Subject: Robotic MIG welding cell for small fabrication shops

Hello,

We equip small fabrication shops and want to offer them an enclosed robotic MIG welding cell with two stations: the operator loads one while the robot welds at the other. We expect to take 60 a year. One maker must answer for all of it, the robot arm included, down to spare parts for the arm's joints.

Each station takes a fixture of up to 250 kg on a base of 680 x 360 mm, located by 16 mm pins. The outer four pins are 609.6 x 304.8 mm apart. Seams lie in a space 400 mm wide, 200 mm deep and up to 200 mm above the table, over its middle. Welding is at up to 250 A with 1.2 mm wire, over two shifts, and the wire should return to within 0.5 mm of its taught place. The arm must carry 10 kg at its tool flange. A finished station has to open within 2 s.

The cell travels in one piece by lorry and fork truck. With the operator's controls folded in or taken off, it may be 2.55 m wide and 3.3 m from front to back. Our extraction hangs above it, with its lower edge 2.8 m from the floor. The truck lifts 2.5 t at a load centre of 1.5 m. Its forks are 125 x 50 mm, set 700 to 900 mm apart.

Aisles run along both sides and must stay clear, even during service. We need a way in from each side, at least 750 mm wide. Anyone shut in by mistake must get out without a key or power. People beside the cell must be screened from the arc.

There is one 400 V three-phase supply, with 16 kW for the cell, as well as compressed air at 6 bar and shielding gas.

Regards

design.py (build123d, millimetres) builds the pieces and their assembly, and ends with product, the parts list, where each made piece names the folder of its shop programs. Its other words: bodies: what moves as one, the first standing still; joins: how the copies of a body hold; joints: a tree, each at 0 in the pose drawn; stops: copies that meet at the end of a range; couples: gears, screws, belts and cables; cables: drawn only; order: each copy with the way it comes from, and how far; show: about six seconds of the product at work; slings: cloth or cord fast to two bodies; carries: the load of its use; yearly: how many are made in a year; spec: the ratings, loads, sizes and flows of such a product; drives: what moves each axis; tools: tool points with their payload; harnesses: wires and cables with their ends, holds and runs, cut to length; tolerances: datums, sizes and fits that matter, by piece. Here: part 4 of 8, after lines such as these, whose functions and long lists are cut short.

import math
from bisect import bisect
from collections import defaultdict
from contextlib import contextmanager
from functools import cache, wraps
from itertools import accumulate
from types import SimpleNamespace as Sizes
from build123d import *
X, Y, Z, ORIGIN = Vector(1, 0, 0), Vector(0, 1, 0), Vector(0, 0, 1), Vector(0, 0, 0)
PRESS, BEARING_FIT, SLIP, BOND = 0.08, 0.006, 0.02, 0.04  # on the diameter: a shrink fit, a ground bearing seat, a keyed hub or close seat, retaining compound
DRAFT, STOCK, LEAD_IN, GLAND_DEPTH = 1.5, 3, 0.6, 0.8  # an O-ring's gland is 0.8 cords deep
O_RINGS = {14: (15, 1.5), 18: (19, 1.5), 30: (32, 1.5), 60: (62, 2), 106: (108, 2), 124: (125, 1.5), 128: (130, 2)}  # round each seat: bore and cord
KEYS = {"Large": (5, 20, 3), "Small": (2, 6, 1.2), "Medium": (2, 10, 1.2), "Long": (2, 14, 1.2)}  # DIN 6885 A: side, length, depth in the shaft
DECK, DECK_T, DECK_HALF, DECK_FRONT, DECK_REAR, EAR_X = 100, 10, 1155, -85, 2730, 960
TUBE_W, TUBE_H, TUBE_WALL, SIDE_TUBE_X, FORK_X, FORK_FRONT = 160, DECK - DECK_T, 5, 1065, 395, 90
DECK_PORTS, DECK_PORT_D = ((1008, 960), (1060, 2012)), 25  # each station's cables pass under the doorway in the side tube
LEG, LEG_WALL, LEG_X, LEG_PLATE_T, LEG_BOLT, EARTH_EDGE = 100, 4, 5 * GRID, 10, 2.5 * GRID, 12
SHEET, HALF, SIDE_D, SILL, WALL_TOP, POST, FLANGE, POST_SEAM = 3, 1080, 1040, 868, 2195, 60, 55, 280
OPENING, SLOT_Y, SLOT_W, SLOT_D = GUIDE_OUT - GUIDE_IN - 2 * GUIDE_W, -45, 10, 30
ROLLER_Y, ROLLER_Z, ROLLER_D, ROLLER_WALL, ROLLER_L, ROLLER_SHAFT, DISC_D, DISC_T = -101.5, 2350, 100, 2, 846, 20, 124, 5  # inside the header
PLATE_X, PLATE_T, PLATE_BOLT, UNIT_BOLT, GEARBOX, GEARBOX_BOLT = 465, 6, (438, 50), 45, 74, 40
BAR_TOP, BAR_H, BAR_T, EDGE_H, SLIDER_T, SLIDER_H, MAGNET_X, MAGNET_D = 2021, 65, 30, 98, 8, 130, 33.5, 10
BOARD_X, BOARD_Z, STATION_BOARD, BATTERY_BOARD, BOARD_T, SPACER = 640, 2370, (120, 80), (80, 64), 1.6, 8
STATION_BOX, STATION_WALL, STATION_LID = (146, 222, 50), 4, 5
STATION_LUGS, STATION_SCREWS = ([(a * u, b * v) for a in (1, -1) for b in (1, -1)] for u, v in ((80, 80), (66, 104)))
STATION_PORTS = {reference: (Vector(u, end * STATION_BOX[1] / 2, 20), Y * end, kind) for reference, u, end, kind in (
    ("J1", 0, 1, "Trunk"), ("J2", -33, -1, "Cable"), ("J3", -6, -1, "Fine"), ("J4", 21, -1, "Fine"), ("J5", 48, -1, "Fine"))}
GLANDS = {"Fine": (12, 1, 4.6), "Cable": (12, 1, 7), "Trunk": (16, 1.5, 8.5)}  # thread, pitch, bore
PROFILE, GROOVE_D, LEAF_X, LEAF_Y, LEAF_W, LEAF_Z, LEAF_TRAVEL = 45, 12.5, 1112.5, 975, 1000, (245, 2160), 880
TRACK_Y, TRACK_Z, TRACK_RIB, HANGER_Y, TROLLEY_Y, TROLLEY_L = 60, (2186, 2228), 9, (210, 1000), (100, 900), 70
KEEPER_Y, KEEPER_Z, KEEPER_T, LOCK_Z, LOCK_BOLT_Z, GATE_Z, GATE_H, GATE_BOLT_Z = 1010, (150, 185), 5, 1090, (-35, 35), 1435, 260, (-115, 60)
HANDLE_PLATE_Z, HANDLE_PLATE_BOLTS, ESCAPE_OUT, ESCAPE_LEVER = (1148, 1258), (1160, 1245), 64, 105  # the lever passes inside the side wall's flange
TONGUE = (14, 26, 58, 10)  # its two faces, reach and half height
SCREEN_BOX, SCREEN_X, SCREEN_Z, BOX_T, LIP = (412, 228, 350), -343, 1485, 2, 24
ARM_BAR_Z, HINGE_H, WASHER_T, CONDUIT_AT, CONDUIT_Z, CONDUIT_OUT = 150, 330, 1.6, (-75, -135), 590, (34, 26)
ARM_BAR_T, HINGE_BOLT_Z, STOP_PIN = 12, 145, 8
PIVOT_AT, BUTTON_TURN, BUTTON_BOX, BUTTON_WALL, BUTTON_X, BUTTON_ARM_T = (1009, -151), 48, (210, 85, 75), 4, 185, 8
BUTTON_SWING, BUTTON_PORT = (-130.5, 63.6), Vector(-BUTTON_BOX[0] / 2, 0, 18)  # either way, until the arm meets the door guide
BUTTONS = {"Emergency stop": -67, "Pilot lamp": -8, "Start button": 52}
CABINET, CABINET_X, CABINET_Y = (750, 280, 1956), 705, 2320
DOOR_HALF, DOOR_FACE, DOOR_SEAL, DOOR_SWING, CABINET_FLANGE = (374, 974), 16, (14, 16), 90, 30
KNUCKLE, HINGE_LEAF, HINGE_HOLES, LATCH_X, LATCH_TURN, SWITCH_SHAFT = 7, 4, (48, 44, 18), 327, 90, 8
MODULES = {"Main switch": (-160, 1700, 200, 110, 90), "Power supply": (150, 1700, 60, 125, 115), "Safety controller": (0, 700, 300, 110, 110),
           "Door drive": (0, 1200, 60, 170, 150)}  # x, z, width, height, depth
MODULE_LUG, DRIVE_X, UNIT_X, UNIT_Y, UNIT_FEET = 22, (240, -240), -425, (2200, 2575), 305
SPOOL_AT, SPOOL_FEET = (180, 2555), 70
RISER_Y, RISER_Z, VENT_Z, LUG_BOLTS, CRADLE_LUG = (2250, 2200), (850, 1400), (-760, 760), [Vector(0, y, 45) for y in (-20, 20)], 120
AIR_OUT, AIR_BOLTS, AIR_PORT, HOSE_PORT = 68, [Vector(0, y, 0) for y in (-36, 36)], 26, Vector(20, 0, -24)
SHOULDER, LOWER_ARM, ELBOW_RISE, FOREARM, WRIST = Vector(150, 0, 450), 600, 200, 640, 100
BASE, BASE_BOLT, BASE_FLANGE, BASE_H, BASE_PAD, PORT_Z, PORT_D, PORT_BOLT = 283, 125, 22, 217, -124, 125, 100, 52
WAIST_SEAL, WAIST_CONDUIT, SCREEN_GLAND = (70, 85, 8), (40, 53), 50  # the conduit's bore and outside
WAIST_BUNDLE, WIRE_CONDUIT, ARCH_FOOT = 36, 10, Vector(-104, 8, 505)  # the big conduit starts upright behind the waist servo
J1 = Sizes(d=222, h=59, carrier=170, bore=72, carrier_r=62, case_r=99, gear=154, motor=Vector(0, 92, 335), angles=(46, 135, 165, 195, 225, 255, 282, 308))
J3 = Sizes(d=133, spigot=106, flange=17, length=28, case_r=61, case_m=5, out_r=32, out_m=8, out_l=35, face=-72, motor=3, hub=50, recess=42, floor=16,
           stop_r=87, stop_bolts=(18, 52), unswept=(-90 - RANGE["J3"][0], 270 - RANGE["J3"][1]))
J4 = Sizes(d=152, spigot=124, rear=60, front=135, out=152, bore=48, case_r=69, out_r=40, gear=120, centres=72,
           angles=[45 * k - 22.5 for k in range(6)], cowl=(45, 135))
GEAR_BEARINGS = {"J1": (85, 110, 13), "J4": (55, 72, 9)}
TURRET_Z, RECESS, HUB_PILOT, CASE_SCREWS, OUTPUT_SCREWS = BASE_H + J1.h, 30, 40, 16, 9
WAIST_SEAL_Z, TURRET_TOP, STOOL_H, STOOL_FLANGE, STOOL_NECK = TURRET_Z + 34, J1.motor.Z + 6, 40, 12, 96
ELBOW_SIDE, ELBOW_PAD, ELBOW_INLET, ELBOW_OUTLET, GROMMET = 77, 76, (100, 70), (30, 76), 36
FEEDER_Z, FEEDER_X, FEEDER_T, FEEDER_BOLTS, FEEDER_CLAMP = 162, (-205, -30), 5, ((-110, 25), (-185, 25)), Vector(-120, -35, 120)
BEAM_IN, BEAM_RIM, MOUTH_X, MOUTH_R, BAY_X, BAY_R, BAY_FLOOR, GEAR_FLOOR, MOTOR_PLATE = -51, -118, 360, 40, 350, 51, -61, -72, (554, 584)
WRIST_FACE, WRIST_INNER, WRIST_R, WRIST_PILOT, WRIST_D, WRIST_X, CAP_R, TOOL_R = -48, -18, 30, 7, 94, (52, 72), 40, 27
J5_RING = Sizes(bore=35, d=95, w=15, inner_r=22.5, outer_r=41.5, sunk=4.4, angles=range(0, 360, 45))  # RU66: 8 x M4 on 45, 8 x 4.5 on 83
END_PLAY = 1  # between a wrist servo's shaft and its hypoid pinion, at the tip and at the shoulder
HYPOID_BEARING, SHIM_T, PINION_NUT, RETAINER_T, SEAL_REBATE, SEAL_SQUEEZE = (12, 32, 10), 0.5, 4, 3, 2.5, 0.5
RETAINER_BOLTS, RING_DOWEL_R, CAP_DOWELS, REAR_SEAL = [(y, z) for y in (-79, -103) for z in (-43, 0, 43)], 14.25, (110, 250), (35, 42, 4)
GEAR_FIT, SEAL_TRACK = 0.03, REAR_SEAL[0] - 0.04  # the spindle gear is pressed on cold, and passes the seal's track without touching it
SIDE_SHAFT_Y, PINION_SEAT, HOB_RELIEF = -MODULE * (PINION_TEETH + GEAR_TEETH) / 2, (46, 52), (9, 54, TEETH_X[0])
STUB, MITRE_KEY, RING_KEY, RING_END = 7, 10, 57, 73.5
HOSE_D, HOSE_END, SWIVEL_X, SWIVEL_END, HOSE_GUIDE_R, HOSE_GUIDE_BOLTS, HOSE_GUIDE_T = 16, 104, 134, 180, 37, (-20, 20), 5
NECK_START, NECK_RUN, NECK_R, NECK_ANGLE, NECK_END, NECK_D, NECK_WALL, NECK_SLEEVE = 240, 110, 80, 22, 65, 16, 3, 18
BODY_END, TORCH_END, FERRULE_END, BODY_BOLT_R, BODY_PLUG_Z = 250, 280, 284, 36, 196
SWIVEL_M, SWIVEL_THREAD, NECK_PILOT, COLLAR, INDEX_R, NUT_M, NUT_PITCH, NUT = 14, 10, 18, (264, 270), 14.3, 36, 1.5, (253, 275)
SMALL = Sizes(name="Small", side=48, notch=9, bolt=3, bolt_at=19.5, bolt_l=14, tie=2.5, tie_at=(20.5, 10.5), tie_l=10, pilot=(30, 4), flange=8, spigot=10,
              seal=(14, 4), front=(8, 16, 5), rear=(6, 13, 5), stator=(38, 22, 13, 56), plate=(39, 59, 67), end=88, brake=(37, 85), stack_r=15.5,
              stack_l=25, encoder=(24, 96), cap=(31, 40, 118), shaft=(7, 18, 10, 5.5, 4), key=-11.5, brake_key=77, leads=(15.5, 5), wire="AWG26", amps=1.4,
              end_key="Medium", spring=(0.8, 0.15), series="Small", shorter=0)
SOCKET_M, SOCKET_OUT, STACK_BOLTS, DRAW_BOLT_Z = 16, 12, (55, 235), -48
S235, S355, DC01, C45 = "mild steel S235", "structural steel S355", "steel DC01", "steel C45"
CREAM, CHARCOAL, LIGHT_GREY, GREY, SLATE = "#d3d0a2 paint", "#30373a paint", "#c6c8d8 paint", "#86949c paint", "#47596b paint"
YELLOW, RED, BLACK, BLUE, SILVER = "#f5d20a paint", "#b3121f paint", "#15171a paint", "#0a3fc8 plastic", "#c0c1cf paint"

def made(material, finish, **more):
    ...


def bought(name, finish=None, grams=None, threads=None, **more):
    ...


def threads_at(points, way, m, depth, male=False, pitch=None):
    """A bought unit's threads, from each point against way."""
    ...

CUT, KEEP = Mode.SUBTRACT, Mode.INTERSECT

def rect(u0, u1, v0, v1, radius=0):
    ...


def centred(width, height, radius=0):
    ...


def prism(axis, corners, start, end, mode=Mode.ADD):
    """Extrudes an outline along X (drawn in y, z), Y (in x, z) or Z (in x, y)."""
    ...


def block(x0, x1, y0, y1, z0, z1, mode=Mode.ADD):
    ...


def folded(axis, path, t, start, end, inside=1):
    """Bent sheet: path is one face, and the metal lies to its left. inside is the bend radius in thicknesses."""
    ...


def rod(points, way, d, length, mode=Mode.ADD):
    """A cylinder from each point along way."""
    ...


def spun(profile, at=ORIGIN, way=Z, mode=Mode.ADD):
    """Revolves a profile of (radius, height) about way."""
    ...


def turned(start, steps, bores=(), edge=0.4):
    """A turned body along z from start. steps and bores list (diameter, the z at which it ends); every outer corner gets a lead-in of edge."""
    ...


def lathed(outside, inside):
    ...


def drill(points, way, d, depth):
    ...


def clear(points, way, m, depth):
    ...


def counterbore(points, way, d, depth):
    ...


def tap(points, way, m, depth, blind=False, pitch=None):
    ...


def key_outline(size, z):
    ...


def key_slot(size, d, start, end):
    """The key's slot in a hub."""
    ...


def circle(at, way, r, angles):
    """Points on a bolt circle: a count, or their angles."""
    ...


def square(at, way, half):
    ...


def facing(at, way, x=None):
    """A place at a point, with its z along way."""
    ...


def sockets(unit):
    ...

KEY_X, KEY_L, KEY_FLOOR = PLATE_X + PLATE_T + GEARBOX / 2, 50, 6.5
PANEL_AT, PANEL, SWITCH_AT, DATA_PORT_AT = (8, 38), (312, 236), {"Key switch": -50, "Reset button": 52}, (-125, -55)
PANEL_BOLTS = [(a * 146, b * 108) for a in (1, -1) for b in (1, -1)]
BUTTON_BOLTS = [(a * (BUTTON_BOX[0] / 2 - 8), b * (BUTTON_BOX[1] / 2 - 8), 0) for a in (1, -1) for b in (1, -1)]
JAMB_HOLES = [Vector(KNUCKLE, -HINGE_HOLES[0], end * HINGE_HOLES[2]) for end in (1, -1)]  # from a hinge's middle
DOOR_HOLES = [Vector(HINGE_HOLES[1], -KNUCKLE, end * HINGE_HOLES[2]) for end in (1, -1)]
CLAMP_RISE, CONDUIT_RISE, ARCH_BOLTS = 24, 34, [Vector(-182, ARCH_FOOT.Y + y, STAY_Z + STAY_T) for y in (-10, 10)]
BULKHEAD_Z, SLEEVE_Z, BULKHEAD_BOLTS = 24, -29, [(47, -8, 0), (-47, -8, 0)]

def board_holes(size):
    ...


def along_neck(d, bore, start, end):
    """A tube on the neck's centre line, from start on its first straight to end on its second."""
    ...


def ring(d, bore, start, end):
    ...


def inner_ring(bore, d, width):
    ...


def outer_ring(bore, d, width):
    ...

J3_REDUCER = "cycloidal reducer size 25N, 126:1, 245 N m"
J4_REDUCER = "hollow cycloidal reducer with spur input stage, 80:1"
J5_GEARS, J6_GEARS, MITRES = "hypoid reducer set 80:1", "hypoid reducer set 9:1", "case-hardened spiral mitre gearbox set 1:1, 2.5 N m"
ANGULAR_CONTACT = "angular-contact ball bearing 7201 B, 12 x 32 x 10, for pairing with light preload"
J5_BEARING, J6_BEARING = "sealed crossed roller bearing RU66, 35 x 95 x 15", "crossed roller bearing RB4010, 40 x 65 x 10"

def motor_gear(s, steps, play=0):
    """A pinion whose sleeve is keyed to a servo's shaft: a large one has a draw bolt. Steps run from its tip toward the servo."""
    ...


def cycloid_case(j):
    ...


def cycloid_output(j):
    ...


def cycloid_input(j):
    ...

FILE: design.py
@bought(J3_REDUCER, BLACK, 1400)
def make_j3_case():
    return cycloid_case(J3)


@bought(J3_REDUCER, "blackened steel", 2300, threads_at(circle(Z * J3.length, Z, J3.out_r, OUTPUT_SCREWS), Z, J3.out_m, 20))
def make_j3_output():
    return cycloid_output(J3)


@bought(J3_REDUCER, "steel", 200)
def make_j3_pinion():
    return cycloid_input(J3)


@bought(J4_REDUCER, YELLOW, 1100, threads_at(circle(Z * J4.front, Z, J4.case_r, J4.angles), -Z, 6, 11))
def make_j4_case():
    with BuildPart() as case:
        turned(96, [(J4.spigot, J4.front), (J4.d, J4.front + 11)], [(100.1, 119.95), (110.1, 132.05), (100.1, J4.front + 11)], 0)
        chamfer(case.edges().filter_by(GeomType.CIRCLE).group_by(Axis.Z)[-1].sort_by(SortBy.RADIUS)[-1], 3)
        tap(circle(Z * J4.front, Z, J4.case_r, J4.angles), -Z, 6, 11)
    return case.part


@bought(J4_REDUCER, YELLOW, 1300)
def make_j4_output():
    with BuildPart() as output:
        turned(96, [(100, 120), (110, 132), (100, J4.front + 11.5), (118, J4.out), (62, J4.out + 4)], [(56.1, 140), (J4.bore, J4.out + 4)], 0)
        counterbore(circle(Z * 96, Z, J4.out_r, 6), -Z, 11, 31)
        clear(circle(Z * 96, Z, J4.out_r, 6), -Z, 6, 56)
    return output.part


@bought(J4_REDUCER, "steel", 700)
def make_j4_input_gear():
    with BuildPart() as gear:
        turned(69, [(GEAR_BEARINGS["J4"][0] + BEARING_FIT, 78), (59, 80), (J4.gear, 92), (64, 95.5), (56, 139.5)], [(J4.bore, 139.5)], 0)
    return gear.part


@bought(J4_REDUCER, "steel", 50)
def make_j4_pinion():
    return motor_gear(SMALL, [-32, (2 * J4.centres - J4.gear - 0.4, -20), 14])


@made(C45, "blackened steel")
def make_waist_cable_tube():
    """The inner wall of J1's grease chamber: pressed into the carrier, and ground for the turret's lip seal."""
    seat_r, track, bore, top = (J1.bore + GEAR_FIT) / 2, WAIST_SEAL[0] / 2, WAIST_SEAL[0] / 2 - 4, WAIST_SEAL_Z + WAIST_SEAL[2] + 3 - BASE_H
    with BuildPart() as tube:
        lathed([(seat_r - LEAD_IN, 45), (seat_r, 45 + LEAD_IN), (seat_r, 71), (track, 72), (track, top - 3), (track - 1, top)],
               [(bore + 1, 45), (bore, 46), (bore, top - 1), (bore + 1, top)])
    return tube.part


@bought("radial shaft seal 70 x 85 x 8, with dust lip", "black rubber", 25, material="rubber NBR")
def make_waist_seal():
    bore, d, width = WAIST_SEAL
    return ring(d, bore, 0, width)


@made("acetal (POM)", "black plastic")
def make_roll_cable_tube():
    with BuildPart() as tube:  # its collar is captive in the forearm
        turned(56, [(J4.bore - 2, 141), (J4.bore + PRESS, J4.out + 4), (60, J4.out + 7)], [(J4.bore - 6, J4.out + 7)], LEAD_IN)
    return tube.part


def hypoid_pinion(tip):
    """A stem pinion along its servo's axis. The servo's shaft slides in it on a key, and takes no tooth force."""
    (bore, _, width), front = HYPOID_BEARING, MOTOR_PLATE[0] - MOTOR_PLATE[1]
    return motor_gear(SMALL, [MOTOR_PLATE[0] - tip, (14, front - 6), (17, front - SHIM_T), (bore + BEARING_FIT, front + 2 * width - 1.5), bore], END_PLAY)


PINION_THREAD = threads_at([Z * (-SMALL.pilot[1] - 1 - END_PLAY)], Z, HYPOID_BEARING[0], PINION_NUT + 1.5, True, 1)


@bought(J5_GEARS, "steel", 58, PINION_THREAD)
def make_j5_pinion():
    return hypoid_pinion(FOREARM - 20)


@bought(J5_GEARS, "steel", 520)
def make_j5_ring_gear():
    """Its spigot shares the bearing's bore with the wrist housing's. The screws hold 120 N m by friction; four dowels with 0.1 of room back them up."""
    spigot, bolts = WRIST_PILOT + 0.5 - J5_RING.w, circle(Z * 18, Z, J5_RING.inner_r, J5_RING.angles)
    with BuildPart() as gear:
        turned(spigot, [(J5_RING.bore, 0), (56, 10), (96, 18)], [(18, WRIST_FACE - J5_RING.w - SIDE_SHAFT_Y + 40), (22 + BOND, 18)])
        counterbore(bolts, Z, 8, 9)
        clear(bolts, Z, 4, 18)
        drill(circle(Z * spigot, Z, RING_DOWEL_R, 4), -Z, 3.1, 7)
    return gear.part


@bought(J6_GEARS, "steel", 57, PINION_THREAD)
def make_j6_pinion():
    return hypoid_pinion(FOREARM - 21)


@bought(ANGULAR_CONTACT, "steel", 13)
def make_hypoid_bearing_inner():
    return inner_ring(*HYPOID_BEARING)


@bought(ANGULAR_CONTACT, "steel", 23)
def make_hypoid_bearing_outer():
    return outer_ring(*HYPOID_BEARING)


@bought("shim ring DIN 988 12 x 18, chosen to set the pinion's mounting distance", "steel", 0.5)
def make_pinion_shim():
    return ring(18, 12.1, 0, SHIM_T)


@bought("self-locking bearing nut M12 x 1", "steel", 7, threads_at([Z * PINION_NUT], Z, 12, PINION_NUT, pitch=1))
def make_pinion_nut():
    with BuildPart() as nut:
        turned(0, [(17, 1), (22, PINION_NUT)], [(12, PINION_NUT)], 0)
        with PolarLocations(11, 4):
            Box(4, 3, 4 * PINION_NUT, mode=CUT)
    return nut.part


@bought(J6_GEARS, "steel", 300)
def make_j6_ring_gear():
    with BuildPart() as gear:
        spun([(4, 47), (6, 47), (6, 48), (10, 48), (10, 70), (33, 70), (33, 65.5), (48, 65.5), (48, RING_END), (4, RING_END)])
        key_slot("Long", 8, 47, RING_END)
    return gear.part


@bought(MITRES, "steel", 8)
def make_mitre_gear():
    with BuildPart() as gear:
        spun([(3.5, 6), (5.75, 6), (9.75, 10), (6, 11), (6, 14), (3.5, 14)])
        key_slot("Small", STUB, 6, 14)
    return gear.part


@bought(J5_BEARING, "steel", 250, threads_at(circle(Z * J5_RING.w, Z, J5_RING.inner_r, J5_RING.angles), Z, 4, J5_RING.w))
def make_j5_bearing_inner():
    with BuildPart() as inner:
        turned(0, [(62, 4), (67, 11), (62, J5_RING.w)], [(J5_RING.bore, J5_RING.w)], 0)
        tap(circle(ORIGIN, Z, J5_RING.inner_r, J5_RING.angles), -Z, 4, J5_RING.w)
    return inner.part


@bought(J5_BEARING, "steel", 370)
def make_j5_bearing_outer():
    with BuildPart() as outer:
        turned(0, [(J5_RING.d, J5_RING.w)], [(62.1, 3.95), (67.1, 11.05), (62.1, J5_RING.w)], 0)
        counterbore(circle(ORIGIN, Z, J5_RING.outer_r, J5_RING.angles), -Z, 8, J5_RING.sunk)
        clear(circle(ORIGIN, Z, J5_RING.outer_r, J5_RING.angles), -Z, 4, J5_RING.w)
    return outer.part


@bought(J6_BEARING, "steel", 65)
def make_j6_bearing_inner():
    with BuildPart() as inner:
        turned(0, [(50, 3), (54, 7), (50, 10)], [(40, 10)], 0)
    return inner.part


@bought(J6_BEARING, "steel", 95)
def make_j6_bearing_outer():
    with BuildPart() as outer:
        turned(0, [(65, 10)], [(50.1, 2.95), (54.1, 7.05), (50.1, 10)], 0)
    return outer.part


@bought("radial shaft seal 48 x 62 x 7", "black rubber", 14, material="rubber NBR")
def make_spindle_seal():
    return ring(62, 48, 85, 92)


@bought("radial shaft seal 35 x 42 x 4", "black rubber", 3, material="rubber NBR")
def make_rear_spindle_seal():
    _, d, width = REAR_SEAL
    return ring(d, SEAL_TRACK, WRIST_X[1] - 14 - width, WRIST_X[1] - 14)


@bought("sealed thin-section ball bearing 6817, 85 x 110 x 13", "steel", 100)
def make_j1_gear_bearing_inner():
    return inner_ring(*GEAR_BEARINGS["J1"])


@bought("sealed thin-section ball bearing 6817, 85 x 110 x 13", "steel", 170)
def make_j1_gear_bearing_outer():
    return outer_ring(*GEAR_BEARINGS["J1"])


@bought("sealed thin-section ball bearing 6811, 55 x 72 x 9", "steel", 30)
def make_j4_gear_bearing_inner():
    return inner_ring(*GEAR_BEARINGS["J4"])


@bought("sealed thin-section ball bearing 6811, 55 x 72 x 9", "steel", 53)
def make_j4_gear_bearing_outer():
    return outer_ring(*GEAR_BEARINGS["J4"])


@bought("BEARING 608")
def make_wrist_bearing_inner():
    return inner_ring(8, 22, 7)


@bought("BEARING 608")
def make_wrist_bearing_outer():
    return outer_ring(8, 22, 7)


@bought("BEARING 6900")
def make_pinion_bearing_inner():
    return inner_ring(10, 22, 6)


@bought("BEARING 6900")
def make_pinion_bearing_outer():
    return outer_ring(10, 22, 6)


def parallel_key(size):
    with BuildPart() as key:
        prism("X", key_outline(size, 0), 0, KEYS[size][0])
    return key.part


@bought("parallel key DIN 6885 A 5 x 5 x 20", "steel", 3.7)
def make_large_key():
    return parallel_key("Large")


@bought("parallel key DIN 6885 A 2 x 2 x 6", "steel", 0.2)
def make_small_key():
    return parallel_key("Small")


@bought("parallel key DIN 6885 A 2 x 2 x 10", "steel", 0.3)
def make_medium_key():
    return parallel_key("Medium")


@bought("parallel key DIN 6885 A 2 x 2 x 14", "steel", 0.4)
def make_long_key():
    return parallel_key("Long")


@bought("ISO7089 M4")
def make_end_washer():
    return ring(9, 4.3, 0, 0.8)


@bought("ISO2338 4x16")
def make_dowel():
    with BuildPart() as pin:
        turned(0, [(4, 16)])
    return pin.part


@bought("ISO2338 3x12")
def make_small_dowel():
    with BuildPart() as pin:
        turned(0, [(3, 12)], edge=0.3)
    return pin.part


@bought("ISO2338 8x20")
def make_large_dowel():
    with BuildPart() as pin:
        turned(0, [(8, 20)], edge=0.8)
    return pin.part


@bought("lifting eye bolt DIN 580 M10", "zinc steel", 110, threads_at([ORIGIN], Z, 10, 17, True))
def make_eye_bolt():
    with BuildPart() as bolt:
        spun([(0, -17), (5, -17), (5, 0), (12.5, 0), (12.5, 4), (7, 8), (0, 8)])
        with Locations(facing(Z * 23, X)):
            Torus(17.5, 5)
    return bolt.part


@bought("MIG contact tip M6 x 28 for 1.2 wire", "copper", 9, threads_at([Z * 32], Z, 6, 7, True))
def make_contact_tip():
    with BuildPart() as tip:
        spun([(0.7, 25), (3, 25), (3, 32), (4, 32), (4, 54), (2.5, 60), (0.7, 60)])
    return tip.part


SWIVEL = "rotary torch union for current, gas and wire, 350 A"


@bought(SWIVEL, "brass", 85, threads_at([Z * (SWIVEL_END + SWIVEL_THREAD)], Z, SWIVEL_M, SWIVEL_THREAD, True, 1))
def make_swivel_sleeve():
    end = SWIVEL_END + SWIVEL_THREAD
    with BuildPart() as sleeve:
        turned(140, [(24, SWIVEL_END), (SWIVEL_M, end)], [(16.1, 149.95), (19.1, 156.05), (16.1, 172), (8, end)], 0)
        for side in (1, -1):
            prism("Z", rect(-8, 8, side * 11, side * 13), SWIVEL_END - 16, SWIVEL_END - 4, CUT)
    return sleeve.part


@bought(SWIVEL, "brass", 73, threads_at([Z * SWIVEL_X], Z, SWIVEL_M, SWIVEL_THREAD, True, 1))
def make_swivel_stem():
    with BuildPart() as stem:  # stands still with the torch hose, so that neither J4 nor J6 twists it
        turned(SWIVEL_X - SWIVEL_THREAD, [(SWIVEL_M, SWIVEL_X), (24, 139.5), (16, 150), (19, 156), (16, 171.9)], [(8, 171.9)], 0)
        for side in (1, -1):
            prism("Z", rect(-8, 8, side * 11, side * 13), SWIVEL_X + 1, 139.5, CUT)
    return stem.part


@bought("crimped power fitting M14 x 1 for a 60 mm2 coaxial torch hose, 350 A", "brass", 70,
        threads_at([Z * (SWIVEL_X - GLAND_DEPTH * O_RINGS[SWIVEL_M][1])], Z, SWIVEL_M, SWIVEL_THREAD, pitch=1))
def make_hose_fitting():
    """Its bare face is screwed tight on the stem's collar, round the gas seal."""
    bore, cord = O_RINGS[SWIVEL_M]
    floor = SWIVEL_X - GLAND_DEPTH * cord
    with BuildPart() as fitting:
        turned(HOSE_END, [(HOSE_D + 2, HOSE_END + 14), (23, SWIVEL_X)], [(8, floor - SWIVEL_THREAD), (SWIVEL_M, floor), (bore + 2 * cord + 0.6, SWIVEL_X)], 0)
        for side in (1, -1):
            prism("Z", rect(-8, 8, side * 10.5, side * 13), HOSE_END + 14, SWIVEL_X - 4, CUT)
    return fitting.part


@bought("coiled steel neck liner 1.6 x 4 with flatted nipple", "steel", 30, flexible=True)
def make_neck_liner():
    nipple = NECK_START - SWIVEL_END - SWIVEL_THREAD - 0.2  # captive between swivel and neck
    with BuildPart() as liner:  # leads the wire from the hose to the contact tip
        prism("X", centred(5, 12.8, 2.4), -nipple, 0)
        rod([ORIGIN], -X, 1.6, nipple, CUT)
        along_neck(4, 1.6, HOSE_END + 1 - NECK_START, NECK_END + 25)
    return liner.part


@bought("aluminised silicone-glass insulating sleeving 16 x 1", "aluminium", 12, material="silicone")
def make_neck_sleeve():
    with BuildPart() as sleeve:
        along_neck(NECK_SLEEVE, NECK_D, FERRULE_END - NECK_START, NECK_END)
    return sleeve.part


@bought("push-in blanking plug 6", "#c8102e plastic", 0.3, material="LDPE")
def make_blanking_plug():
    with BuildPart() as plug:
        turned(-6, [(6.2, 0), (10, 1.2)])  # soft, and 0.2 over its drilled hole
    return plug.part


def socket_plug(m, length):
    with BuildPart() as screw:
        turned(-length, [(m, 0)], edge=0.6)
        hexagon(m / 2, -3.5, 0, CUT)
    return screw.part


@bought("ISO4026 M6x6")
def make_bearing_set_screw():
    return socket_plug(6, 6)


@bought("taper screw plug DIN 906 M8 x 1", "blackened steel", 2.5, threads_at([ORIGIN], Z, 8, 8, True, 1))
def make_grease_plug():
    return socket_plug(8, 8)


@bought("four-roll robotic wire feeder with gas valve, 40 V 4 A, 500 A", RED, 6000, threads_at([(x, y, FEEDER_Z) for x, y in FEEDER_BOLTS], -Z, 8, 14))
def make_wire_feeder():
    rear, front = FEEDER_X
    with BuildPart() as feeder:
        prism("X", [(-42, FEEDER_Z, 6), (76, FEEDER_Z, 3), (76, 120, 8), (150, 120, 8), (150, 300, 12), (120, 330, 12), (-42, 330, 10)], rear, front)
        fillet([edge for k in (0, -1) for edge in feeder.faces().sort_by(Axis.X)[k].edges()], 4)
        prism("Y", rect(rear + 10, -106, 175, 300, 10), -48, -42)  # door over the rolls, with its catch and the two tension knobs
        rod([(-150, -48, 285)], -Y, 18, 8)
        rod([(x, -15, 330) for x in (-170, -135)], Z, 22, 8)
        spun([(0, 0), (62, 0), (62, 14, 3), (48, 14), (48, 52, 10), (0, 52)], (front - 72, 150, 195), Y)  # gear case and motor
        prism("X", rect(54, 64, 190, 262, 4), front, front + 4)
        rod([(front, y, z) for y, z in ((-28, 314), (45, 314), (110, 314), (62, 174), (90, 134), (136, 134))], X, 10, 3)
        rod([(front, 0, ELBOW_RISE)], X, 36, 6)
        prism("Y", rect(-98, -32, 275, 295, 2), -85, -40)
        sockets("Wire feeder")
        tap([(x, y, FEEDER_Z) for x, y in FEEDER_BOLTS], -Z, 8, 14)
    return feeder.part


TWIN_BORES = {"servo": (-13, 27), "process": (16, 27)}
INLET_R, INLET_ANGLE, INLET_COLLAR = 50, 55, 4


def cable_clamp(bores, half, rise=CLAMP_RISE):
    with BuildPart() as clamp:
        prism("X", rect(-half, half, 2, 2 * rise - 2, 10), -16, 16)
        rod([ORIGIN], Z, 24, 2)
        rod([ORIGIN], -Z, 8, 9)
        for y, d in bores:
            rod([(-16, y, rise)], X, d, 32, CUT)
    return clamp.part


@bought("hinged clamp for conduit NW40, M8 stud", "black plastic", 70, threads_at([ORIGIN], Z, 8, 9, True))
def make_conduit_clamp():
    return cable_clamp([(0, WAIST_CONDUIT[1])], 32, CONDUIT_RISE)


@bought("hinged twin cable clamp 2 x 27 mm, M8 stud", "black plastic", 80, threads_at([ORIGIN], Z, 8, 9, True))
def make_twin_clamp():
    return cable_clamp(TWIN_BORES.values(), 32)


@bought("hinged cable clamp 24 mm, M8 stud", "black plastic", 50, threads_at([ORIGIN], Z, 8, 9, True))
def make_sleeve_clamp():
    return cable_clamp([(0, 24)], 18)


@bought("hinged cable clamp 30 mm, M8 stud", "black plastic", 55, threads_at([ORIGIN], Z, 8, 9, True))
def make_riser_clamp():
    return cable_clamp([(0, 30)], 21)


@bought("hinged cable clamp 36 mm, M8 stud", "black plastic", 60, threads_at([ORIGIN], Z, 8, 9, True))
def make_loop_clamp():
    return cable_clamp([(0, WAIST_BUNDLE)], 23)


@bought("hinged cable clamp 20 mm, M8 stud", "black plastic", 45, threads_at([ORIGIN], Z, 8, 9, True))
def make_mains_clamp():
    return cable_clamp([(0, 20.5)], 18)


@bought("ISO4035 M8")
def make_lock_nut():
    with BuildPart() as nut:
        hexagon(13, 0, 4)
        rod([ORIGIN], Z, 8, 4, CUT)
    return nut.part


@bought("split conduit bend NW20, push-in 36", "black plastic", 35)
def make_conduit_bend():
    with BuildPart() as bend:
        turned(-10, [(GROMMET, 0), (GROMMET + 3, INLET_COLLAR)], [(27, INLET_COLLAR)], 0)
        with BuildSketch(Plane.XY.offset(INLET_COLLAR)):
            Circle(16.5)
            Circle(13.5, mode=CUT)
        revolve(axis=Axis((INLET_R, 0, INLET_COLLAR), Y), revolution_arc=INLET_ANGLE)
    return bend.part


def grommet(d, bore, depth=8):
    with BuildPart() as part:
        turned(-depth, [(d, 0), (d + 8, 5)], [(bore, 5)], 1)
    return part.part


@bought("strain-relief grommet 10 x 4", "black rubber", 1, material="rubber NBR")
def make_lamp_grommet():
    with BuildPart() as part:
        turned(-8, [(10, 0), (14, 2)], [(4.2, 2)])
    return part.part

@bought("split strain-relief grommet 36 x 12", "black rubber", 17, material="rubber NBR")
def make_fine_grommet():
    return grommet(GROMMET, 12)


@bought("split strain-relief grommet 36 x 19", "black rubber", 15, material="rubber NBR")
def make_small_grommet():
    return grommet(GROMMET, 19)


@bought("split strain-relief grommet 36 x 21", "black rubber", 14, material="rubber NBR")
def make_trunk_grommet():
    return grommet(GROMMET, 21)


@bought("split strain-relief grommet 25 x 19", "black rubber", 8, material="rubber NBR")
def make_deck_grommet():
    return grommet(DECK_PORT_D, 19, DECK_T + TUBE_WALL + 2)


@bought("split strain-relief grommet 36 x 24", "black rubber", 12, material="rubber NBR")
def make_sleeve_grommet():
    return grommet(GROMMET, 24)


@bought("split push-in strain-relief bush 72 x 36", "black rubber", 95, material="rubber NBR")
def make_waist_bush():
    with BuildPart() as bush:
        turned(-18, [(J1.bore, 0), (J1.bore + 8, 5)], [(WAIST_BUNDLE, 5)], 1)
    return bush.part


@bought("split EMC gland M50 x 1.5, whose conductive insert grips each cable on its bared screen", "nickel", 120, threads_at([ORIGIN], Z, SCREEN_GLAND, 9, True, 1.5))
def make_screen_gland():
    with BuildPart() as part:
        turned(-9, [(SCREEN_GLAND, 0), (58, 12)], [(36, 12)], 0.8)
    return part.part


@bought("toothed EMC lock nut M50 x 1.5", "nickel", 35, threads_at([ORIGIN], Z, SCREEN_GLAND, 5, pitch=1.5))
def make_screen_gland_nut():
    with BuildPart() as nut:
        hexagon(57, -5, 0)
        rod([ORIGIN], -Z, SCREEN_GLAND, 5, CUT)
    return nut.part


@bought("modular bulkhead socket, 72 pins, 400 V", "#8b8f94 paint", 260, threads_at(BULKHEAD_BOLTS, -Z, 4, 7))
def make_base_socket():
    with BuildPart() as socket:
        prism("Z", centred(80, 56, 4), 0, SOCKET_OUT)
        prism("Z", rect(-54, 54, -16, 0, 4), 0, 8)
        prism("Z", centred(76, 50, 3), -8, 0)
        tap(BULKHEAD_BOLTS, -Z, 4, 7)
    return socket.part


# ---------------------------------------------------------------- Bought units of the cell

GEAR_MOTOR = "right-angle servo gear motor 750 W, 230 V, 4 A, 10:1, with brake and encoder"
BEARING_UNIT, UNIT_FLANGE, UNIT_SCREW = "flanged ball bearing unit UCFL204", 11, Vector(-29, -15, 0)
BARREL = threads_at([ORIGIN], Z, 22, 12, True, 1.5)


def hexagon(flats, start, end, mode=Mode.ADD):
    prism("Z", [(p.X, p.Y) for p in circle(ORIGIN, Z, flats / math.sqrt(3), 6)], start, end, mode)


@bought(GEAR_MOTOR, BLACK, 5200)
def make_door_motor():
    with BuildPart() as motor:
        prism("X", centred(100, 100, 8), 0, GEARBOX)
        prism("Y", rect(2, GEARBOX - 2, -38, 38, 10), 50, 265)
        rod([ORIGIN], X, 35.1, GEARBOX, CUT)
        rod([X * 20], X, 45.1, GEARBOX - 40, CUT)
        clear(square(ORIGIN, X, GEARBOX_BOLT), -X, 6, GEARBOX)
        sockets("Door motor")
    return motor.part


@bought(GEAR_MOTOR, "steel", 400)
def make_door_motor_output():
    with BuildPart() as output:
        rod([X], X, 35, GEARBOX - 2)
        rod([X * 20.05], X, 45, GEARBOX - 40.1)
        rod([X], X, ROLLER_SHAFT + SLIP, GEARBOX - 2, CUT)
        block(0, GEARBOX, -3, 3, 0, 12.8, CUT)
    return output.part


@bought("parallel key DIN 6885 A 6 x 6 x 50", "steel", 14)
def make_roller_key():
    with BuildPart() as key:
        prism("Z", centred(KEY_L, 6, 3), KEY_FLOOR, KEY_FLOOR + 6)
    return key.part


@bought(BEARING_UNIT, "#2c4a6e paint", 330)
def make_roller_bearing_outer():
    with BuildPart() as housing:
        prism("X", [(0, -73, 11.5), (33, 0, 30), (0, 73, 11.5), (-33, 0, 30)], -UNIT_FLANGE, 0)
        rod([ORIGIN], -X, 58, 25.5)
        rod([ORIGIN], -X, 30.1, 25.5, CUT)
        rod([X * -10], -X, 38.1, 10, CUT)
        drill([Z * UNIT_BOLT, Z * -UNIT_BOLT], X, 12, UNIT_FLANGE)
    return housing.part


@bought(BEARING_UNIT, "steel", 110, threads_at([UNIT_SCREW], -Y, 6, 5))
def make_roller_bearing_inner():
    with BuildPart() as inner:
        rod([X * -2.3], -X, 30, 31)
        rod([X * -10.05], -X, 38, 9.9)
        rod([ORIGIN], -X, ROLLER_SHAFT + SLIP, 34, CUT)
        tap([UNIT_SCREW], -Y, 6, 6)
    return inner.part


@bought("weld stud ISO 13918 M10 x 25", "zinc steel", 13, threads_at([Z * 25], Z, 10, 22, True), material=S235)
def make_weld_stud():
    with BuildPart() as stud:
        turned(0, [(10, 25)], edge=0)
    return stud.part


@bought("ISO7040 M10")
def make_bearing_nut():
    with BuildPart() as nut:
        hexagon(16, 0, 8.4)
        spun([(0, 8.4), (7.5, 8.4), (6.4, 11.4), (0, 11.4)])
        rod([ORIGIN], Z, 10, 11.4, CUT)
    return nut.part


@bought("four-wheel door trolley with M8 pendant bolt, 75 kg", "zinc steel", 260, threads_at([ORIGIN], Z, 8, 30, True))
def make_trolley():
    wheel = 33
    axle = TRACK_Z[0] + 3 + wheel / 2 - LEAF_Z[1]
    with BuildPart() as trolley:
        block(-6.5, 6.5, -TROLLEY_L / 2, TROLLEY_L / 2, axle - 19, axle + 8)
        rod([(-18, y, axle) for y in (-18, 18)], X, 8, 36)
        rod([(x, y, axle) for x in (-19, 9) for y in (-18, 18)], X, wheel, 10)
        rod([Z * -30], Z, 8, 30 + axle)
        hexagon(13, 0, 6.5)
    return trolley.part


@bought("track end buffer, M6", "black plastic", 40, threads_at([ORIGIN], Z, 6, 10))
def make_track_buffer():
    with BuildPart() as buffer:
        block(-19, 19, -15, 15, -28, 0)
        tap([ORIGIN], Z, 6, 10)
    return buffer.part


@bought("guard door handle with coded locking tongue", "black plastic", 450)
def make_leaf_handle():
    inner, outer, reach, half = TONGUE
    with BuildPart() as handle:
        prism("X", centred(44, 110, 8), 0, 42)
        prism("X", [(0, -half), (reach, -half, 6), (reach, half, 6), (0, half)], inner, outer)
        rod([(inner, reach - 11, 0)], X, 10, outer - inner, CUT)  # the switch's bolt drops in here
        rod([X * 42], X, 22, 22)
        prism("X", centred(20, 46, 9), 58, 72)
        prism("X", centred(6.2, 6.2), 0, 12, CUT)
        counterbore([(42, 0, z) for z in LOCK_BOLT_Z], X, 12, 38)
        clear([Z * z for z in LOCK_BOLT_Z], -X, 6, 4)
    return handle.part


ESCAPE_RELEASE = "escape release with red lever and 6 mm square spindle"


@bought(ESCAPE_RELEASE, "black plastic", 240)
def make_escape_housing():
    with BuildPart() as housing:
        prism("Y", [(0, -55), (30, -55, 4), (44, -44, 6), (44, 44, 6), (30, 55, 4), (0, 55)], -22, 22)
        prism("X", rect(-80, 22, -55, 55, 6), 0, 5)  # keeps the knuckles off the stile's edge
        rod([ORIGIN], X, 20.2, 44, CUT)
        counterbore([(44, 0, z) for z in LOCK_BOLT_Z], X, 12, 40)
        clear([Z * z for z in LOCK_BOLT_Z], -X, 6, 4)
    return housing.part


@bought(ESCAPE_RELEASE, "#d81e1e plastic", 160)
def make_escape_handle():
    """On the leaf's inner face. Its spindle frees the tongue whether the switch is locked or not."""
    with BuildPart() as handle:
        rod([ORIGIN], X, 20, 44)
        rod([X * 44], X, 30, ESCAPE_OUT - 44)
        lever = prism("X", [(18, -18, 17), (18, 18, 17), (-ESCAPE_LEVER, 13, 12), (-ESCAPE_LEVER, -13, 12)], ESCAPE_OUT, ESCAPE_OUT + 16)
        fillet(lever.faces().sort_by(Axis.X)[-1].edges(), 5)
        prism("X", centred(6, 6), -PROFILE - 10, 0)
    return handle.part


@bought("coded guard locking switch, holds 3 kN, two channels, 24 V", "black plastic", 450)
def make_leaf_interlock():
    with BuildPart() as switch:
        prism("X", centred(44, 130, 6), 0, 40)
        prism("Y", rect(TONGUE[0] - 2, TONGUE[1] + 2, -TONGUE[3] - 3, TONGUE[3] + 3), -22, 22, CUT)
        counterbore([(40, 0, z) for z in LOCK_BOLT_Z], X, 12, 36)
        clear([Z * z for z in LOCK_BOLT_Z], -X, 6, 4)
        sockets("Leaf interlock")
    return switch.part


@bought("gate control box with emergency stop, request and reset buttons, 24 V", "black plastic", 400)
def make_gate_box():
    with BuildPart() as box:
        prism("X", centred(40, GATE_H, 6), 0, 40)
        spun([(0, 0), (11, 0), (11, 10), (16, 12), (16, 22, 4), (0, 24)], (40, 0, GATE_H / 2 - 28), X)
        rod([(40, 0, z) for z in (-25, -70)], X, 22, 6)
        counterbore([(40, 0, z) for z in GATE_BOLT_Z], X, 12, 36)
        clear([Z * z for z in GATE_BOLT_Z], -X, 6, 4)
        sockets("Gate box")
    return box.part


@bought("profile end cap 45 x 45", "black plastic", 14)
def make_stile_cap():
    with BuildPart() as cap:
        prism("Z", centred(PROFILE, PROFILE, 2), -14, 0)
        rod([ORIGIN], Z, 6.4 + PRESS, 12)
    return cap.part


@bought("self-adhesive nylon glide pad 40 x 90 x 3", "white plastic", 12, material="PA6")
def make_glide_pad():
    with BuildPart() as pad:
        prism("Z", centred(40, 90, 3), 0, SHEET)
    return pad.part


@bought("aluminium cover strip for a profile slot", SILVER, 190)
def make_slot_cover():
    with BuildPart() as strip:
        prism("Z", [(-4, -3.2), (0, -3.2), (0, -8), (0.8, -7), (0.8, 7), (0, 8), (0, 3.2), (-4, 3.2)], *LEAF_Z)
    return strip.part


@bought("door track end cap", "white plastic", 15)
def make_track_cap():
    half, height = PROFILE / 2, TRACK_Z[1] - TRACK_Z[0]
    with BuildPart() as cap:
        prism("Y", rect(-half - 2, half + 2, -2, height + 2, 5), -3, 25)
        prism("Y", rect(PRESS / 2 - half, half - PRESS / 2, PRESS / 2, height - PRESS / 2, 3), 0, 25, CUT)
    return cap.part


@bought("coded magnet 10 x 8, the actuator of a guard sensor", "nickel", 4.7)
def make_coded_magnet():
    with BuildPart() as magnet:
        turned(0, [(MAGNET_D, SLIDER_T)])
    return magnet.part


@bought("magnetic safety proximity switch M12, on within 10 mm, two channels, 24 V", "nickel", 40, threads_at([ORIGIN], Z, 12, 35, True, 1))
def make_curtain_switch():
    with BuildPart() as switch:
        turned(-35, [(12, 10)])
        hexagon(17, 0, 4)
    return switch.part


@bought("safety contact strip with built-in radio transmitter and cell, PL d", "black plastic", 130)
def make_contact_strip():
    half = OPENING / 2 - 8
    with BuildPart() as strip:  # lies in the soft edge's bulb
        rod([X * -half], X, 26 - BOND, 2 * half)
        block(-half, half - 120, -13, 13, -6, 13, CUT)
    return strip.part


@bought("radio receiver for two safety contact strips, PL d, 24 V", "#9a9da0 plastic", 150)
def make_edge_receiver():
    with BuildPart() as receiver:
        side_lug()
        prism("X", rect(-26, 26, -60, 30, 4), 0, 34)
        sockets("Edge receiver")
    return receiver.part


@bought("green LED dome lamp 24 V 1 W, M6 stud", "#35f08a plastic", 60, threads_at([ORIGIN], Z, 6, 6, True))
def make_green_lamp():
    with BuildPart() as lamp:
        spun([(0, -6), (3, -6), (3, 0), (25, 0), (25, 42, 24), (0, 42)])
    return lamp.part


def panel_device(head):
    """A 22 mm panel device: its head's profile in front of the panel, its barrel and contacts behind."""
    spun([(0, -30), (10, -30), (10, -12), (11, -12), (11, 0), *head])


@bought("LED work light 24 V 3 W, 22 mm, with M8 plug", "white plastic", 60, BARREL)
def make_work_light():
    with BuildPart() as light:
        panel_device([(30, 0), (30, 4), (18, 10), (0, 11)])
    return light.part


@bought("emergency stop button, two NC contacts, 22 mm", "#d81e1e plastic", 70, BARREL)
def make_emergency_stop():
    with BuildPart() as stop:
        panel_device([(19, 0), (19, 14), (13, 16), (13, 30), (21, 32), (21, 45, 5), (0, 47)])
    return stop.part


@bought("LED pilot lamp 24 V, 22 mm", "chrome", 30, BARREL)
def make_pilot_lamp():
    with BuildPart() as lamp:
        panel_device([(15, 0), (15, 14), (11, 15), (11, 26, 7), (0, 26)])
    return lamp.part


@bought("optical touch start button with field cover, 24 V", "black plastic", 160, BARREL)
def make_start_button():
    with BuildPart() as button:
        prism("Y", [(-36, 0), (36, 0), (36, 76, 22), (-36, 76, 22)], -32, 32)
        prism("Y", [(-30, 20), (30, 20), (30, 70, 17), (-30, 70, 17)], -32, 32, CUT)
        prism("X", [(-32, 0), (32, 0), (26, 50, 30), (12, 76), (-12, 76), (-26, 50, 30)], -36, 36, KEEP)
        prism("Y", [(-27, 18), (27, 18), (27, 44, 5), (13, 44, 5), (9, 28, 5), (-9, 28, 5), (-13, 44, 5), (-27, 44, 5)], -18, 18)
        panel_device([(0, 0)])
    return button.part


@bought("key switch, 22 mm", "chrome", 70, BARREL)
def make_key_switch():
    with BuildPart() as switch:
        panel_device([(18, 0), (18, 16, 3), (0, 16)])
        prism("Z", rect(-28, 28, -26, 40, 2), 0, 1.5)
        prism("X", rect(-11, 11, 14, 42, 6), -1.2, 1.2)
    return switch.part


@bought("illuminated reset button 24 V, 22 mm", "white plastic", 50, BARREL)
def make_reset_button():
    with BuildPart() as button:
        panel_device([(19, 0), (19, 14), (16, 14), (16, 26, 4), (0, 26)])
        prism("Z", rect(-28, 28, -26, 40, 2), 0, 1.5)
    return button.part


@bought("panel nut M22 x 1.5", "black plastic", 4, threads_at([ORIGIN], Z, 22, 5, pitch=1.5))
def make_panel_nut():
    with BuildPart() as nut:
        hexagon(27, -5, 0)
        rod([ORIGIN], -Z, 22, 5, CUT)
    return nut.part


@bought("conduit elbow NW23, M22 x 1.5", "black plastic", 40, BARREL)
def make_conduit_fitting():
    with BuildPart() as fitting:
        turned(-12, [(22, 0), (36, 8)], edge=0)
        prism("Y", [(-17, 4), (24, 4), (24, 44), (-17, 44, 26)], -16, 16)
        rod([(14, 0, CONDUIT_OUT[1])], X, 38, CONDUIT_OUT[0] - 4)
        rod([Z * -12], Z, 14, 36, CUT)
        prism("Y", [(-9, 3), (12, 3), (22, 14), (22, 38), (-9, 38, 22)], -9, 9, CUT)
        rod([(18, 0, CONDUIT_OUT[1])], X, 28, CONDUIT_OUT[0], CUT)
    return fitting.part


def cable_gland(kind):
    m, _, bore = GLANDS[kind]
    with BuildPart() as part:
        turned(-6, [(m, 0), (m + 8, 4), (m + 5, 18)], [(bore, 18)], 0.8)
    return part.part


def gland_thread(kind, at=ORIGIN, way=Z, depth=6, male=True):
    m, pitch, _ = GLANDS[kind]
    return threads_at([at], way, m, depth, male, pitch)


@bought("cable gland M12 x 1", "black plastic", 8, gland_thread("Cable"))
def make_cable_gland():
    return cable_gland("Cable")


@bought("cable gland M12 x 1 for 3 to 5 mm, IP68", "black plastic", 8, gland_thread("Fine"))
def make_fine_gland():
    return cable_gland("Fine")


@bought("cable gland M16 x 1.5, IP68", "black plastic", 11, gland_thread("Trunk"))
def make_trunk_gland():
    return cable_gland("Trunk")


@bought("strain-relief cable gland M32 x 1.5, IP68", "nickel", 90, threads_at([ORIGIN], Z, 32, 10, True, 1.5))
def make_mains_gland():
    with BuildPart() as gland:
        turned(-10, [(32, 0), (40, 6), (37, 30)], [(20, 30)], 0.8)
    return gland.part


@bought("gland lock nut M32 x 1.5", "nickel", 12, threads_at([ORIGIN], Z, 32, 5, pitch=1.5))
def make_gland_nut():
    with BuildPart() as nut:
        hexagon(36, -5, 0)
        rod([ORIGIN], -Z, 32, 5, CUT)
    return nut.part


@bought("10 inch touch panel 24 V 15 W", "#161b2c plastic", 1900, threads_at([(u, v, 0) for u, v in PANEL_BOLTS], -Z, 4, 7))
def make_touch_panel():
    with BuildPart() as panel:
        prism("Z", centred(*PANEL, 5), 0, 9)
        prism("Z", centred(212, 160), 7, 9, CUT)
        prism("Z", centred(272, 200, 3), -48, 0)
        tap([(u, v, 0) for u, v in PANEL_BOLTS], -Z, 4, 7)
        sockets("Touch panel")
    return panel.part


@bought("programming port with hinged cover, RJ45", "#6b6f80 plastic", 250, threads_at([Y * 65, Y * -65], -Z, 4, 7))
def make_data_port():
    with BuildPart() as port:
        prism("Z", centred(125, 165, 12), 0, 10)
        prism("Z", centred(105, 130, 8), 10, 32)
        prism("Z", rect(50, 66, -14, 14, 3), 10, 26)
        rod([ORIGIN], -Z, 50, 20)
        tap([Y * 65, Y * -65], -Z, 4, 7)
        sockets("Data port")
    return port.part


@bought("adjustable clamp lever M8 x 16", "black plastic", 70, threads_at([Z * 16], Z, 8, 16, True))
def make_clamp_lever():
    with BuildPart() as lever:
        turned(-32, [(18, 0), (8, 16)])
        prism("Y", [(0, -18), (0, -31), (78, -52, 4), (80, -42, 4)], -6, 6)
    return lever.part


@bought("ISO7089 M8")
def make_washer():
    return ring(16, 8.4, 0, WASHER_T)


@bought("weld-on earth stud M6 with serrated lock washer and nut", "steel", 9, material=S235)
def make_earth_stud():
    with BuildPart() as stud:
        turned(0, [(13, 10), (6, 18)], edge=0)
        hexagon(10, 10, 15)
    return stud.part


@bought("ISO2338 8x24")
def make_stop_pin():
    with BuildPart() as pin:
        turned(0, [(STOP_PIN, 24)], edge=0.8)
    return pin.part


@bought("NYLON M8")
def make_friction_washer():
    return ring(16, 8.4, 0, WASHER_T)


def box_room(box, grow=0):
    """The inside of a die-cast box. The lid's screws stand outside it, in the corners."""
    u, v = (size / 2 - STATION_WALL + grow for size in box[:2])
    corner = [(u, v - 12, 2 + grow), (u - 12, v - 12, 7 - grow), (u - 12, v, 2 + grow)]
    return [(a * x, b * y, r) for a, b in ((1, 1), (-1, 1), (-1, -1), (1, -1)) for x, y, r in corner[::a * b]]


STATION_BOSSES = [(u, v, STATION_WALL + SPACER) for u, v in board_holes(STATION_BOARD)]
STATION_POSTS = [(u, v, STATION_BOX[2]) for u, v in STATION_SCREWS]


@bought("flanged die-cast enclosure 222 x 146 x 55, IP66, tapped for five glands", GREY, 850,
        threads_at(STATION_BOSSES, Z, 3, SPACER) + threads_at(STATION_POSTS, Z, 4, 13)
        + [thread for at, way, kind in STATION_PORTS.values() for thread in gland_thread(kind, at, way, STATION_WALL, False)])
def make_station_box():
    width, length, height = STATION_BOX
    with BuildPart() as box:  # keeps the welding fume off the safety channels
        prism("Z", centred(width, length, 6), 0, height)
        prism("Z", box_room(STATION_BOX), STATION_WALL, height, CUT)
        for u, v in STATION_LUGS:
            prism("Z", rect(0, u * 1.1, v - 10, v + 10, 4), 0, STATION_WALL)
        clear([(u, v, 0) for u, v in STATION_LUGS], -Z, 4, STATION_WALL)
        rod(STATION_BOSSES, -Z, 6, SPACER)
        tap(STATION_BOSSES, Z, 3, SPACER)
        tap(STATION_POSTS, Z, 4, 13)
        for at, way, kind in STATION_PORTS.values():
            tap([at], way, GLANDS[kind][0], STATION_WALL, pitch=GLANDS[kind][1])
    return box.part


BUTTON_POSTS = [Vector(p) + Z * (BUTTON_BOX[2] - BUTTON_WALL) for p in BUTTON_BOLTS]


@bought("die-cast push-button enclosure 210 x 85 x 75, IP65, tapped for a gland", GREY, 560,
        threads_at(BUTTON_BOLTS, -Z, 5, 12) + threads_at(BUTTON_POSTS, Z, 4, 9) + gland_thread("Cable", BUTTON_PORT, -X, BUTTON_WALL, False))
def make_button_box():
    length, width, height = BUTTON_BOX
    with BuildPart() as box:
        prism("Z", centred(length, width, 6), 0, height - BUTTON_WALL)
        prism("Z", box_room(BUTTON_BOX), SHEET, height, CUT)
        tap(BUTTON_BOLTS, -Z, 5, 12)
        tap(BUTTON_POSTS, Z, 4, 9)
        tap([BUTTON_PORT], -X, 12, BUTTON_WALL, pitch=1)
    return box.part


@bought("die-cast lid for push-button enclosure 210 x 85, three 22.5 holes, with its seal", GREY, 210)
def make_button_lid():
    length, width, _ = BUTTON_BOX
    with BuildPart() as lid:
        prism("Z", centred(length + 5, width + 5, 8.5), -14, 0)
        fillet(lid.faces().sort_by(Axis.Z)[-1].edges(), 2)
        prism("Z", centred(length + 1, width + 1, 6.5), -14, -BUTTON_WALL, CUT)
        drill([X * x for x in BUTTONS.values()], Z, 22.5, BUTTON_WALL)
        clear(BUTTON_BOLTS, Z, 4, BUTTON_WALL)
    return lid.part


def lid_groove(start):
    with BuildPart() as groove:
        prism("Z", box_room(STATION_BOX, 3), start, 2)
        prism("Z", box_room(STATION_BOX, 1), start, 2, CUT)
    return groove.part


@bought("die-cast lid for enclosure 222 x 146, IP66", GREY, 290)
def make_station_lid():
    with BuildPart() as lid:
        prism("Z", centred(*STATION_BOX[:2], 6), 0, STATION_LID)
        prism("Z", box_room(STATION_BOX), 0, 2, CUT)
        add(lid_groove(0), mode=CUT)
        clear([(u, v, 0) for u, v in STATION_SCREWS], -Z, 4, STATION_LID)
    return lid.part


@bought("silicone gasket for enclosure 222 x 146", "black rubber", 4, material="silicone")
def make_station_gasket():
    return lid_groove(-SEAL_SQUEEZE)


@bought("self-adhesive hollow EPDM door seal 14 x 16, by the metre", "black rubber", 380, material="rubber EPDM")
def make_door_seal():
    (width, height), (x, z), back = DOOR_SEAL, (half - 6 for half in DOOR_HALF), DOOR_FACE - BOX_T
    with BuildPart() as seal:  # the latches squeeze it by 2 mm; drawn solid
        prism("Y", centred(2 * x, 2 * z, width + 4), back - height, back)
        prism("Y", centred(2 * (x - width), 2 * (z - width), 4), back - height, back, CUT)
    return seal.part


DOOR_HINGE, DOOR_LATCH = "screw-on corner hinge for enclosures, 60 high, with 90 degree stop", "sealed quarter-turn latch 22 mm with friction spring, 8 mm square drive"
CAM_FACE, CAM_T = -DOOR_FACE - BOX_T, 4


@bought(DOOR_HINGE, BLACK, 130)
def make_jamb_hinge():
    with BuildPart() as leaf:
        prism("X", rect(-HINGE_HOLES[0] - 10, -KNUCKLE - 2, -30, 30), KNUCKLE - HINGE_LEAF, KNUCKLE)
        for low in (-30, 12):
            prism("Z", [(KNUCKLE, -12), (KNUCKLE, 0), (3, 5), (3, 18), (-6, 18, 4), (-6, -6, 6), (3, -12)], low, low + 18)
        rod([Z * -30], Z, 6, 60)
        clear(JAMB_HOLES, X, 5, HINGE_LEAF)
    return leaf.part


@bought(DOOR_HINGE, BLACK, 90)
def make_door_hinge():
    with BuildPart() as leaf:
        prism("Y", rect(KNUCKLE + 1, HINGE_HOLES[1] + 10, -30, 30), -KNUCKLE, HINGE_LEAF - KNUCKLE)
        block(0, KNUCKLE + 1, -KNUCKLE, HINGE_LEAF - KNUCKLE, -12, 11.8)
        rod([Z * -12], Z, 12, 23.8)
        rod([Z * -12], Z, 6.1, 24, CUT)
        clear(DOOR_HOLES, -Y, 5, HINGE_LEAF)
    return leaf.part


@bought(DOOR_LATCH, "chrome", 40, BARREL)
def make_latch_housing():
    with BuildPart() as housing:
        turned(CAM_FACE + 0.1, [(21, -12), (22, 0), (28, 5)], [(12.1, 0), (17.1, 5)], 0)
        block(-2, 12, -2, 12, CAM_FACE, CAM_FACE + 2.5, CUT)  # the cam's nose turns a quarter in this notch
    return housing.part


@bought(DOOR_LATCH, "chrome", 20, threads_at([Z * (CAM_FACE - CAM_T + 0.5)], -Z, 6, 12))
def make_latch_spindle():
    with BuildPart() as spindle:
        turned(CAM_FACE, [(12, 0), (17, 2)], edge=0)
        prism("Z", centred(8, 8), CAM_FACE - CAM_T + 0.5, 9)
        tap([Z * (CAM_FACE - CAM_T + 0.5)], -Z, 6, 12)
    return spindle.part


@bought("ramped cam 42 for quarter-turn latches", "zinc steel", 26)
def make_latch_cam():
    side = [(12, CAM_FACE - CAM_T), (12, CAM_FACE - 3.4), (4.5, CAM_FACE)]  # its ramp rises by more than the seal's squeeze, and so draws the door in
    with BuildPart() as cam:
        prism("X", side + [(-y, z) for y, z in side[::-1]], -9, 42)
        block(7, 10, -2, 2, CAM_FACE, CAM_FACE + 2)
        prism("Z", centred(8.05, 8.05), CAM_FACE - CAM_T, CAM_FACE, CUT)
    return cam.part


@bought("door-coupled isolator handle, padlockable, IP65: it locks the door shut unless it stands at OFF", "#d81e1e plastic", 110, BARREL)
def make_isolator_handle():
    with BuildPart() as handle:
        turned(-12, [(22, 0), (48, 22)], edge=0)
        prism("Z", centred(66, 66, 6), 0, 10)
        prism("Z", centred(14, 60, 5), 16, 40)
        rod([ORIGIN], -Z, 16, 12, CUT)
        prism("Z", centred(SWITCH_SHAFT + 1.5, SWITCH_SHAFT + 1.5), 0, 13, CUT)
    return handle.part


def cabinet_module(name):
    width, height, depth = MODULES[name][2:]
    with BuildPart() as module:
        prism("Y", centred(width, height, 3), 0, depth)
        prism("Y", centred(30, height + 2 * MODULE_LUG + 16, 4), 0, 6)
        clear([Z * (end * (height / 2 + MODULE_LUG)) for end in (1, -1)], -Y, 5, 6)
        sockets(name)
        if name == "Main switch":  # its square shaft enters the handle on the door
            prism("Y", centred(SWITCH_SHAFT, SWITCH_SHAFT), depth, CABINET[1] + DOOR_FACE + 10)
    return module.part


@bought("lockable isolator 400 V 40 A with branch breakers and terminals", "#9a9da0 plastic", 900)
def make_main_switch():
    return cabinet_module("Main switch")


@bought("power supply 230 V to 24 V 5 A with electronic fuses", "aluminium", 600)
def make_power_supply():
    return cabinet_module("Power supply")


@bought("safety controller with network switch, PL e, 24 V", "#e6c81e plastic", 1100)
def make_safety_controller():
    return cabinet_module("Safety controller")


@bought("servo drive 230 V 750 W with safe torque off and brake output", "black plastic", 1200)
def make_door_drive():
    return cabinet_module("Door drive")


def floor_unit(name, depth, height):
    with BuildPart() as unit:
        prism("X", rect(-depth / 2, depth / 2, 0, height, 12), 30 - UNIT_FEET, UNIT_FEET - 30)
        prism("Z", centred(2 * UNIT_FEET + 30, 80, 8), 0, SHEET)
        clear([X * UNIT_FEET, X * -UNIT_FEET], -Z, 8, SHEET)
        door = 26 - UNIT_FEET  # the free end has the service door and the air inlet; the air leaves at the top
        prism("X", rect(12 - depth / 2, depth / 2 - 12, 25, height - 12, 8), door, 0)
        for k in range(8):
            block(door, door + 4, -115, 115, 80 + 24 * k, 90 + 24 * k, CUT)
            block(50 + 24 * k, 60 + 24 * k, -115, 115, height - 4, height, CUT)
        sockets(name)
    return unit.part


@bought("six-axis robot controller 400 V 3 kVA with servo amplifiers, brake outputs and safety unit", "#b9bab2 paint", 110000)
def make_arm_controller():
    return floor_unit("Arm controller", 320, 620)


@bought("MIG welding power source 400 V, 350 A", RED, 42000)
def make_welding_source():
    return floor_unit("Welding source", 300, 480)


@bought("15 kg spool of 1.2 mm wire on a braked spindle, with dust cover", "black plastic", 18000)
def make_wire_spool():
    with BuildPart() as spool:
        prism("X", [(-170, 0), (170, 0), (170, 360, 170), (-170, 360, 170)], -55, 55)
        prism("Z", centred(2 * SPOOL_FEET + 26, 120, 8), 0, SHEET)
        clear([X * SPOOL_FEET, X * -SPOOL_FEET], -Z, 8, SHEET)
        sockets("Wire spool")
    return spool.part


@bought("torch reamer with wire cutter and sprayer, 24 V, for air at 4 to 6 bar", "#8c0f1c paint", 14000, threads_at([Y * LEG_BOLT, Y * -LEG_BOLT], -Z, 8, 15))
def make_torch_reamer():
    with BuildPart() as reamer:
        prism("Z", centred(140, 300, 10), 0, 15)
        prism("Z", centred(125, 170, 8), 15, 365)
        rod([(0, -30, 365)], Z, 46, 14)
        rod([(0, -30, 340)], Z, 28, 40, CUT)
        block(-40, 40, 30, 80, 365, 385)
        tap([Y * LEG_BOLT, Y * -LEG_BOLT], -Z, 8, 15)
        sockets("Torch reamer")
    return reamer.part


@bought("teach pendant with enabling switch and emergency stop, 24 V", "#1b1c20 plastic", 1100)
def make_teach_pendant():
    with BuildPart() as pendant:
        prism("X", [(-65, 0, 10), (65, 0, 10), (65, 120, 20), (95, 150, 20), (95, 255, 25), (-95, 255, 25), (-95, 150, 20), (-65, 120, 20)], 0, 48)
        prism("X", rect(-50, 70, 155, 240, 3), 46, 48, CUT)
        rod([(48, -72, 222)], X, 32, 22)
    return pendant.part


@made(DC01, BLACK)
def make_pendant_cradle():
    with BuildPart() as cradle:  # the pendant's lead hangs beside it
        folded("Y", [(0, 185), (0, -BOX_T), (57, -BOX_T), (57, 50)], BOX_T, -40, 40)
        clear([p + Z * CRADLE_LUG for p in LUG_BOLTS], -X, 5, BOX_T)
    return cradle.part


@made(DC01, BLACK)
def make_cable_hook():
    with BuildPart() as hook:
        folded("Y", [(0, 58), (0, -SHEET), (125, -SHEET), (125, 30)], SHEET, -28, 28)
        clear(LUG_BOLTS, -X, 5, SHEET)
    return hook.part


def side_lug():
    prism("X", rect(-28, 28, 0, 55, 4), 0, 6)
    clear(LUG_BOLTS, -X, 5, 6)


AIR_AXIS, BOWL_Z, BOWL_THREAD, DRAIN_THREAD = X * AIR_OUT, (-44, -148), (40, 1.5, 9), (9.73, 0.907, 7)  # M40 x 1.5 and G1/8
WATER_TRAP, START_VALVE = "drip-leg water trap G3/8 with automatic drain", "air-piloted soft-start valve G3/8 with setting knob and silencer"
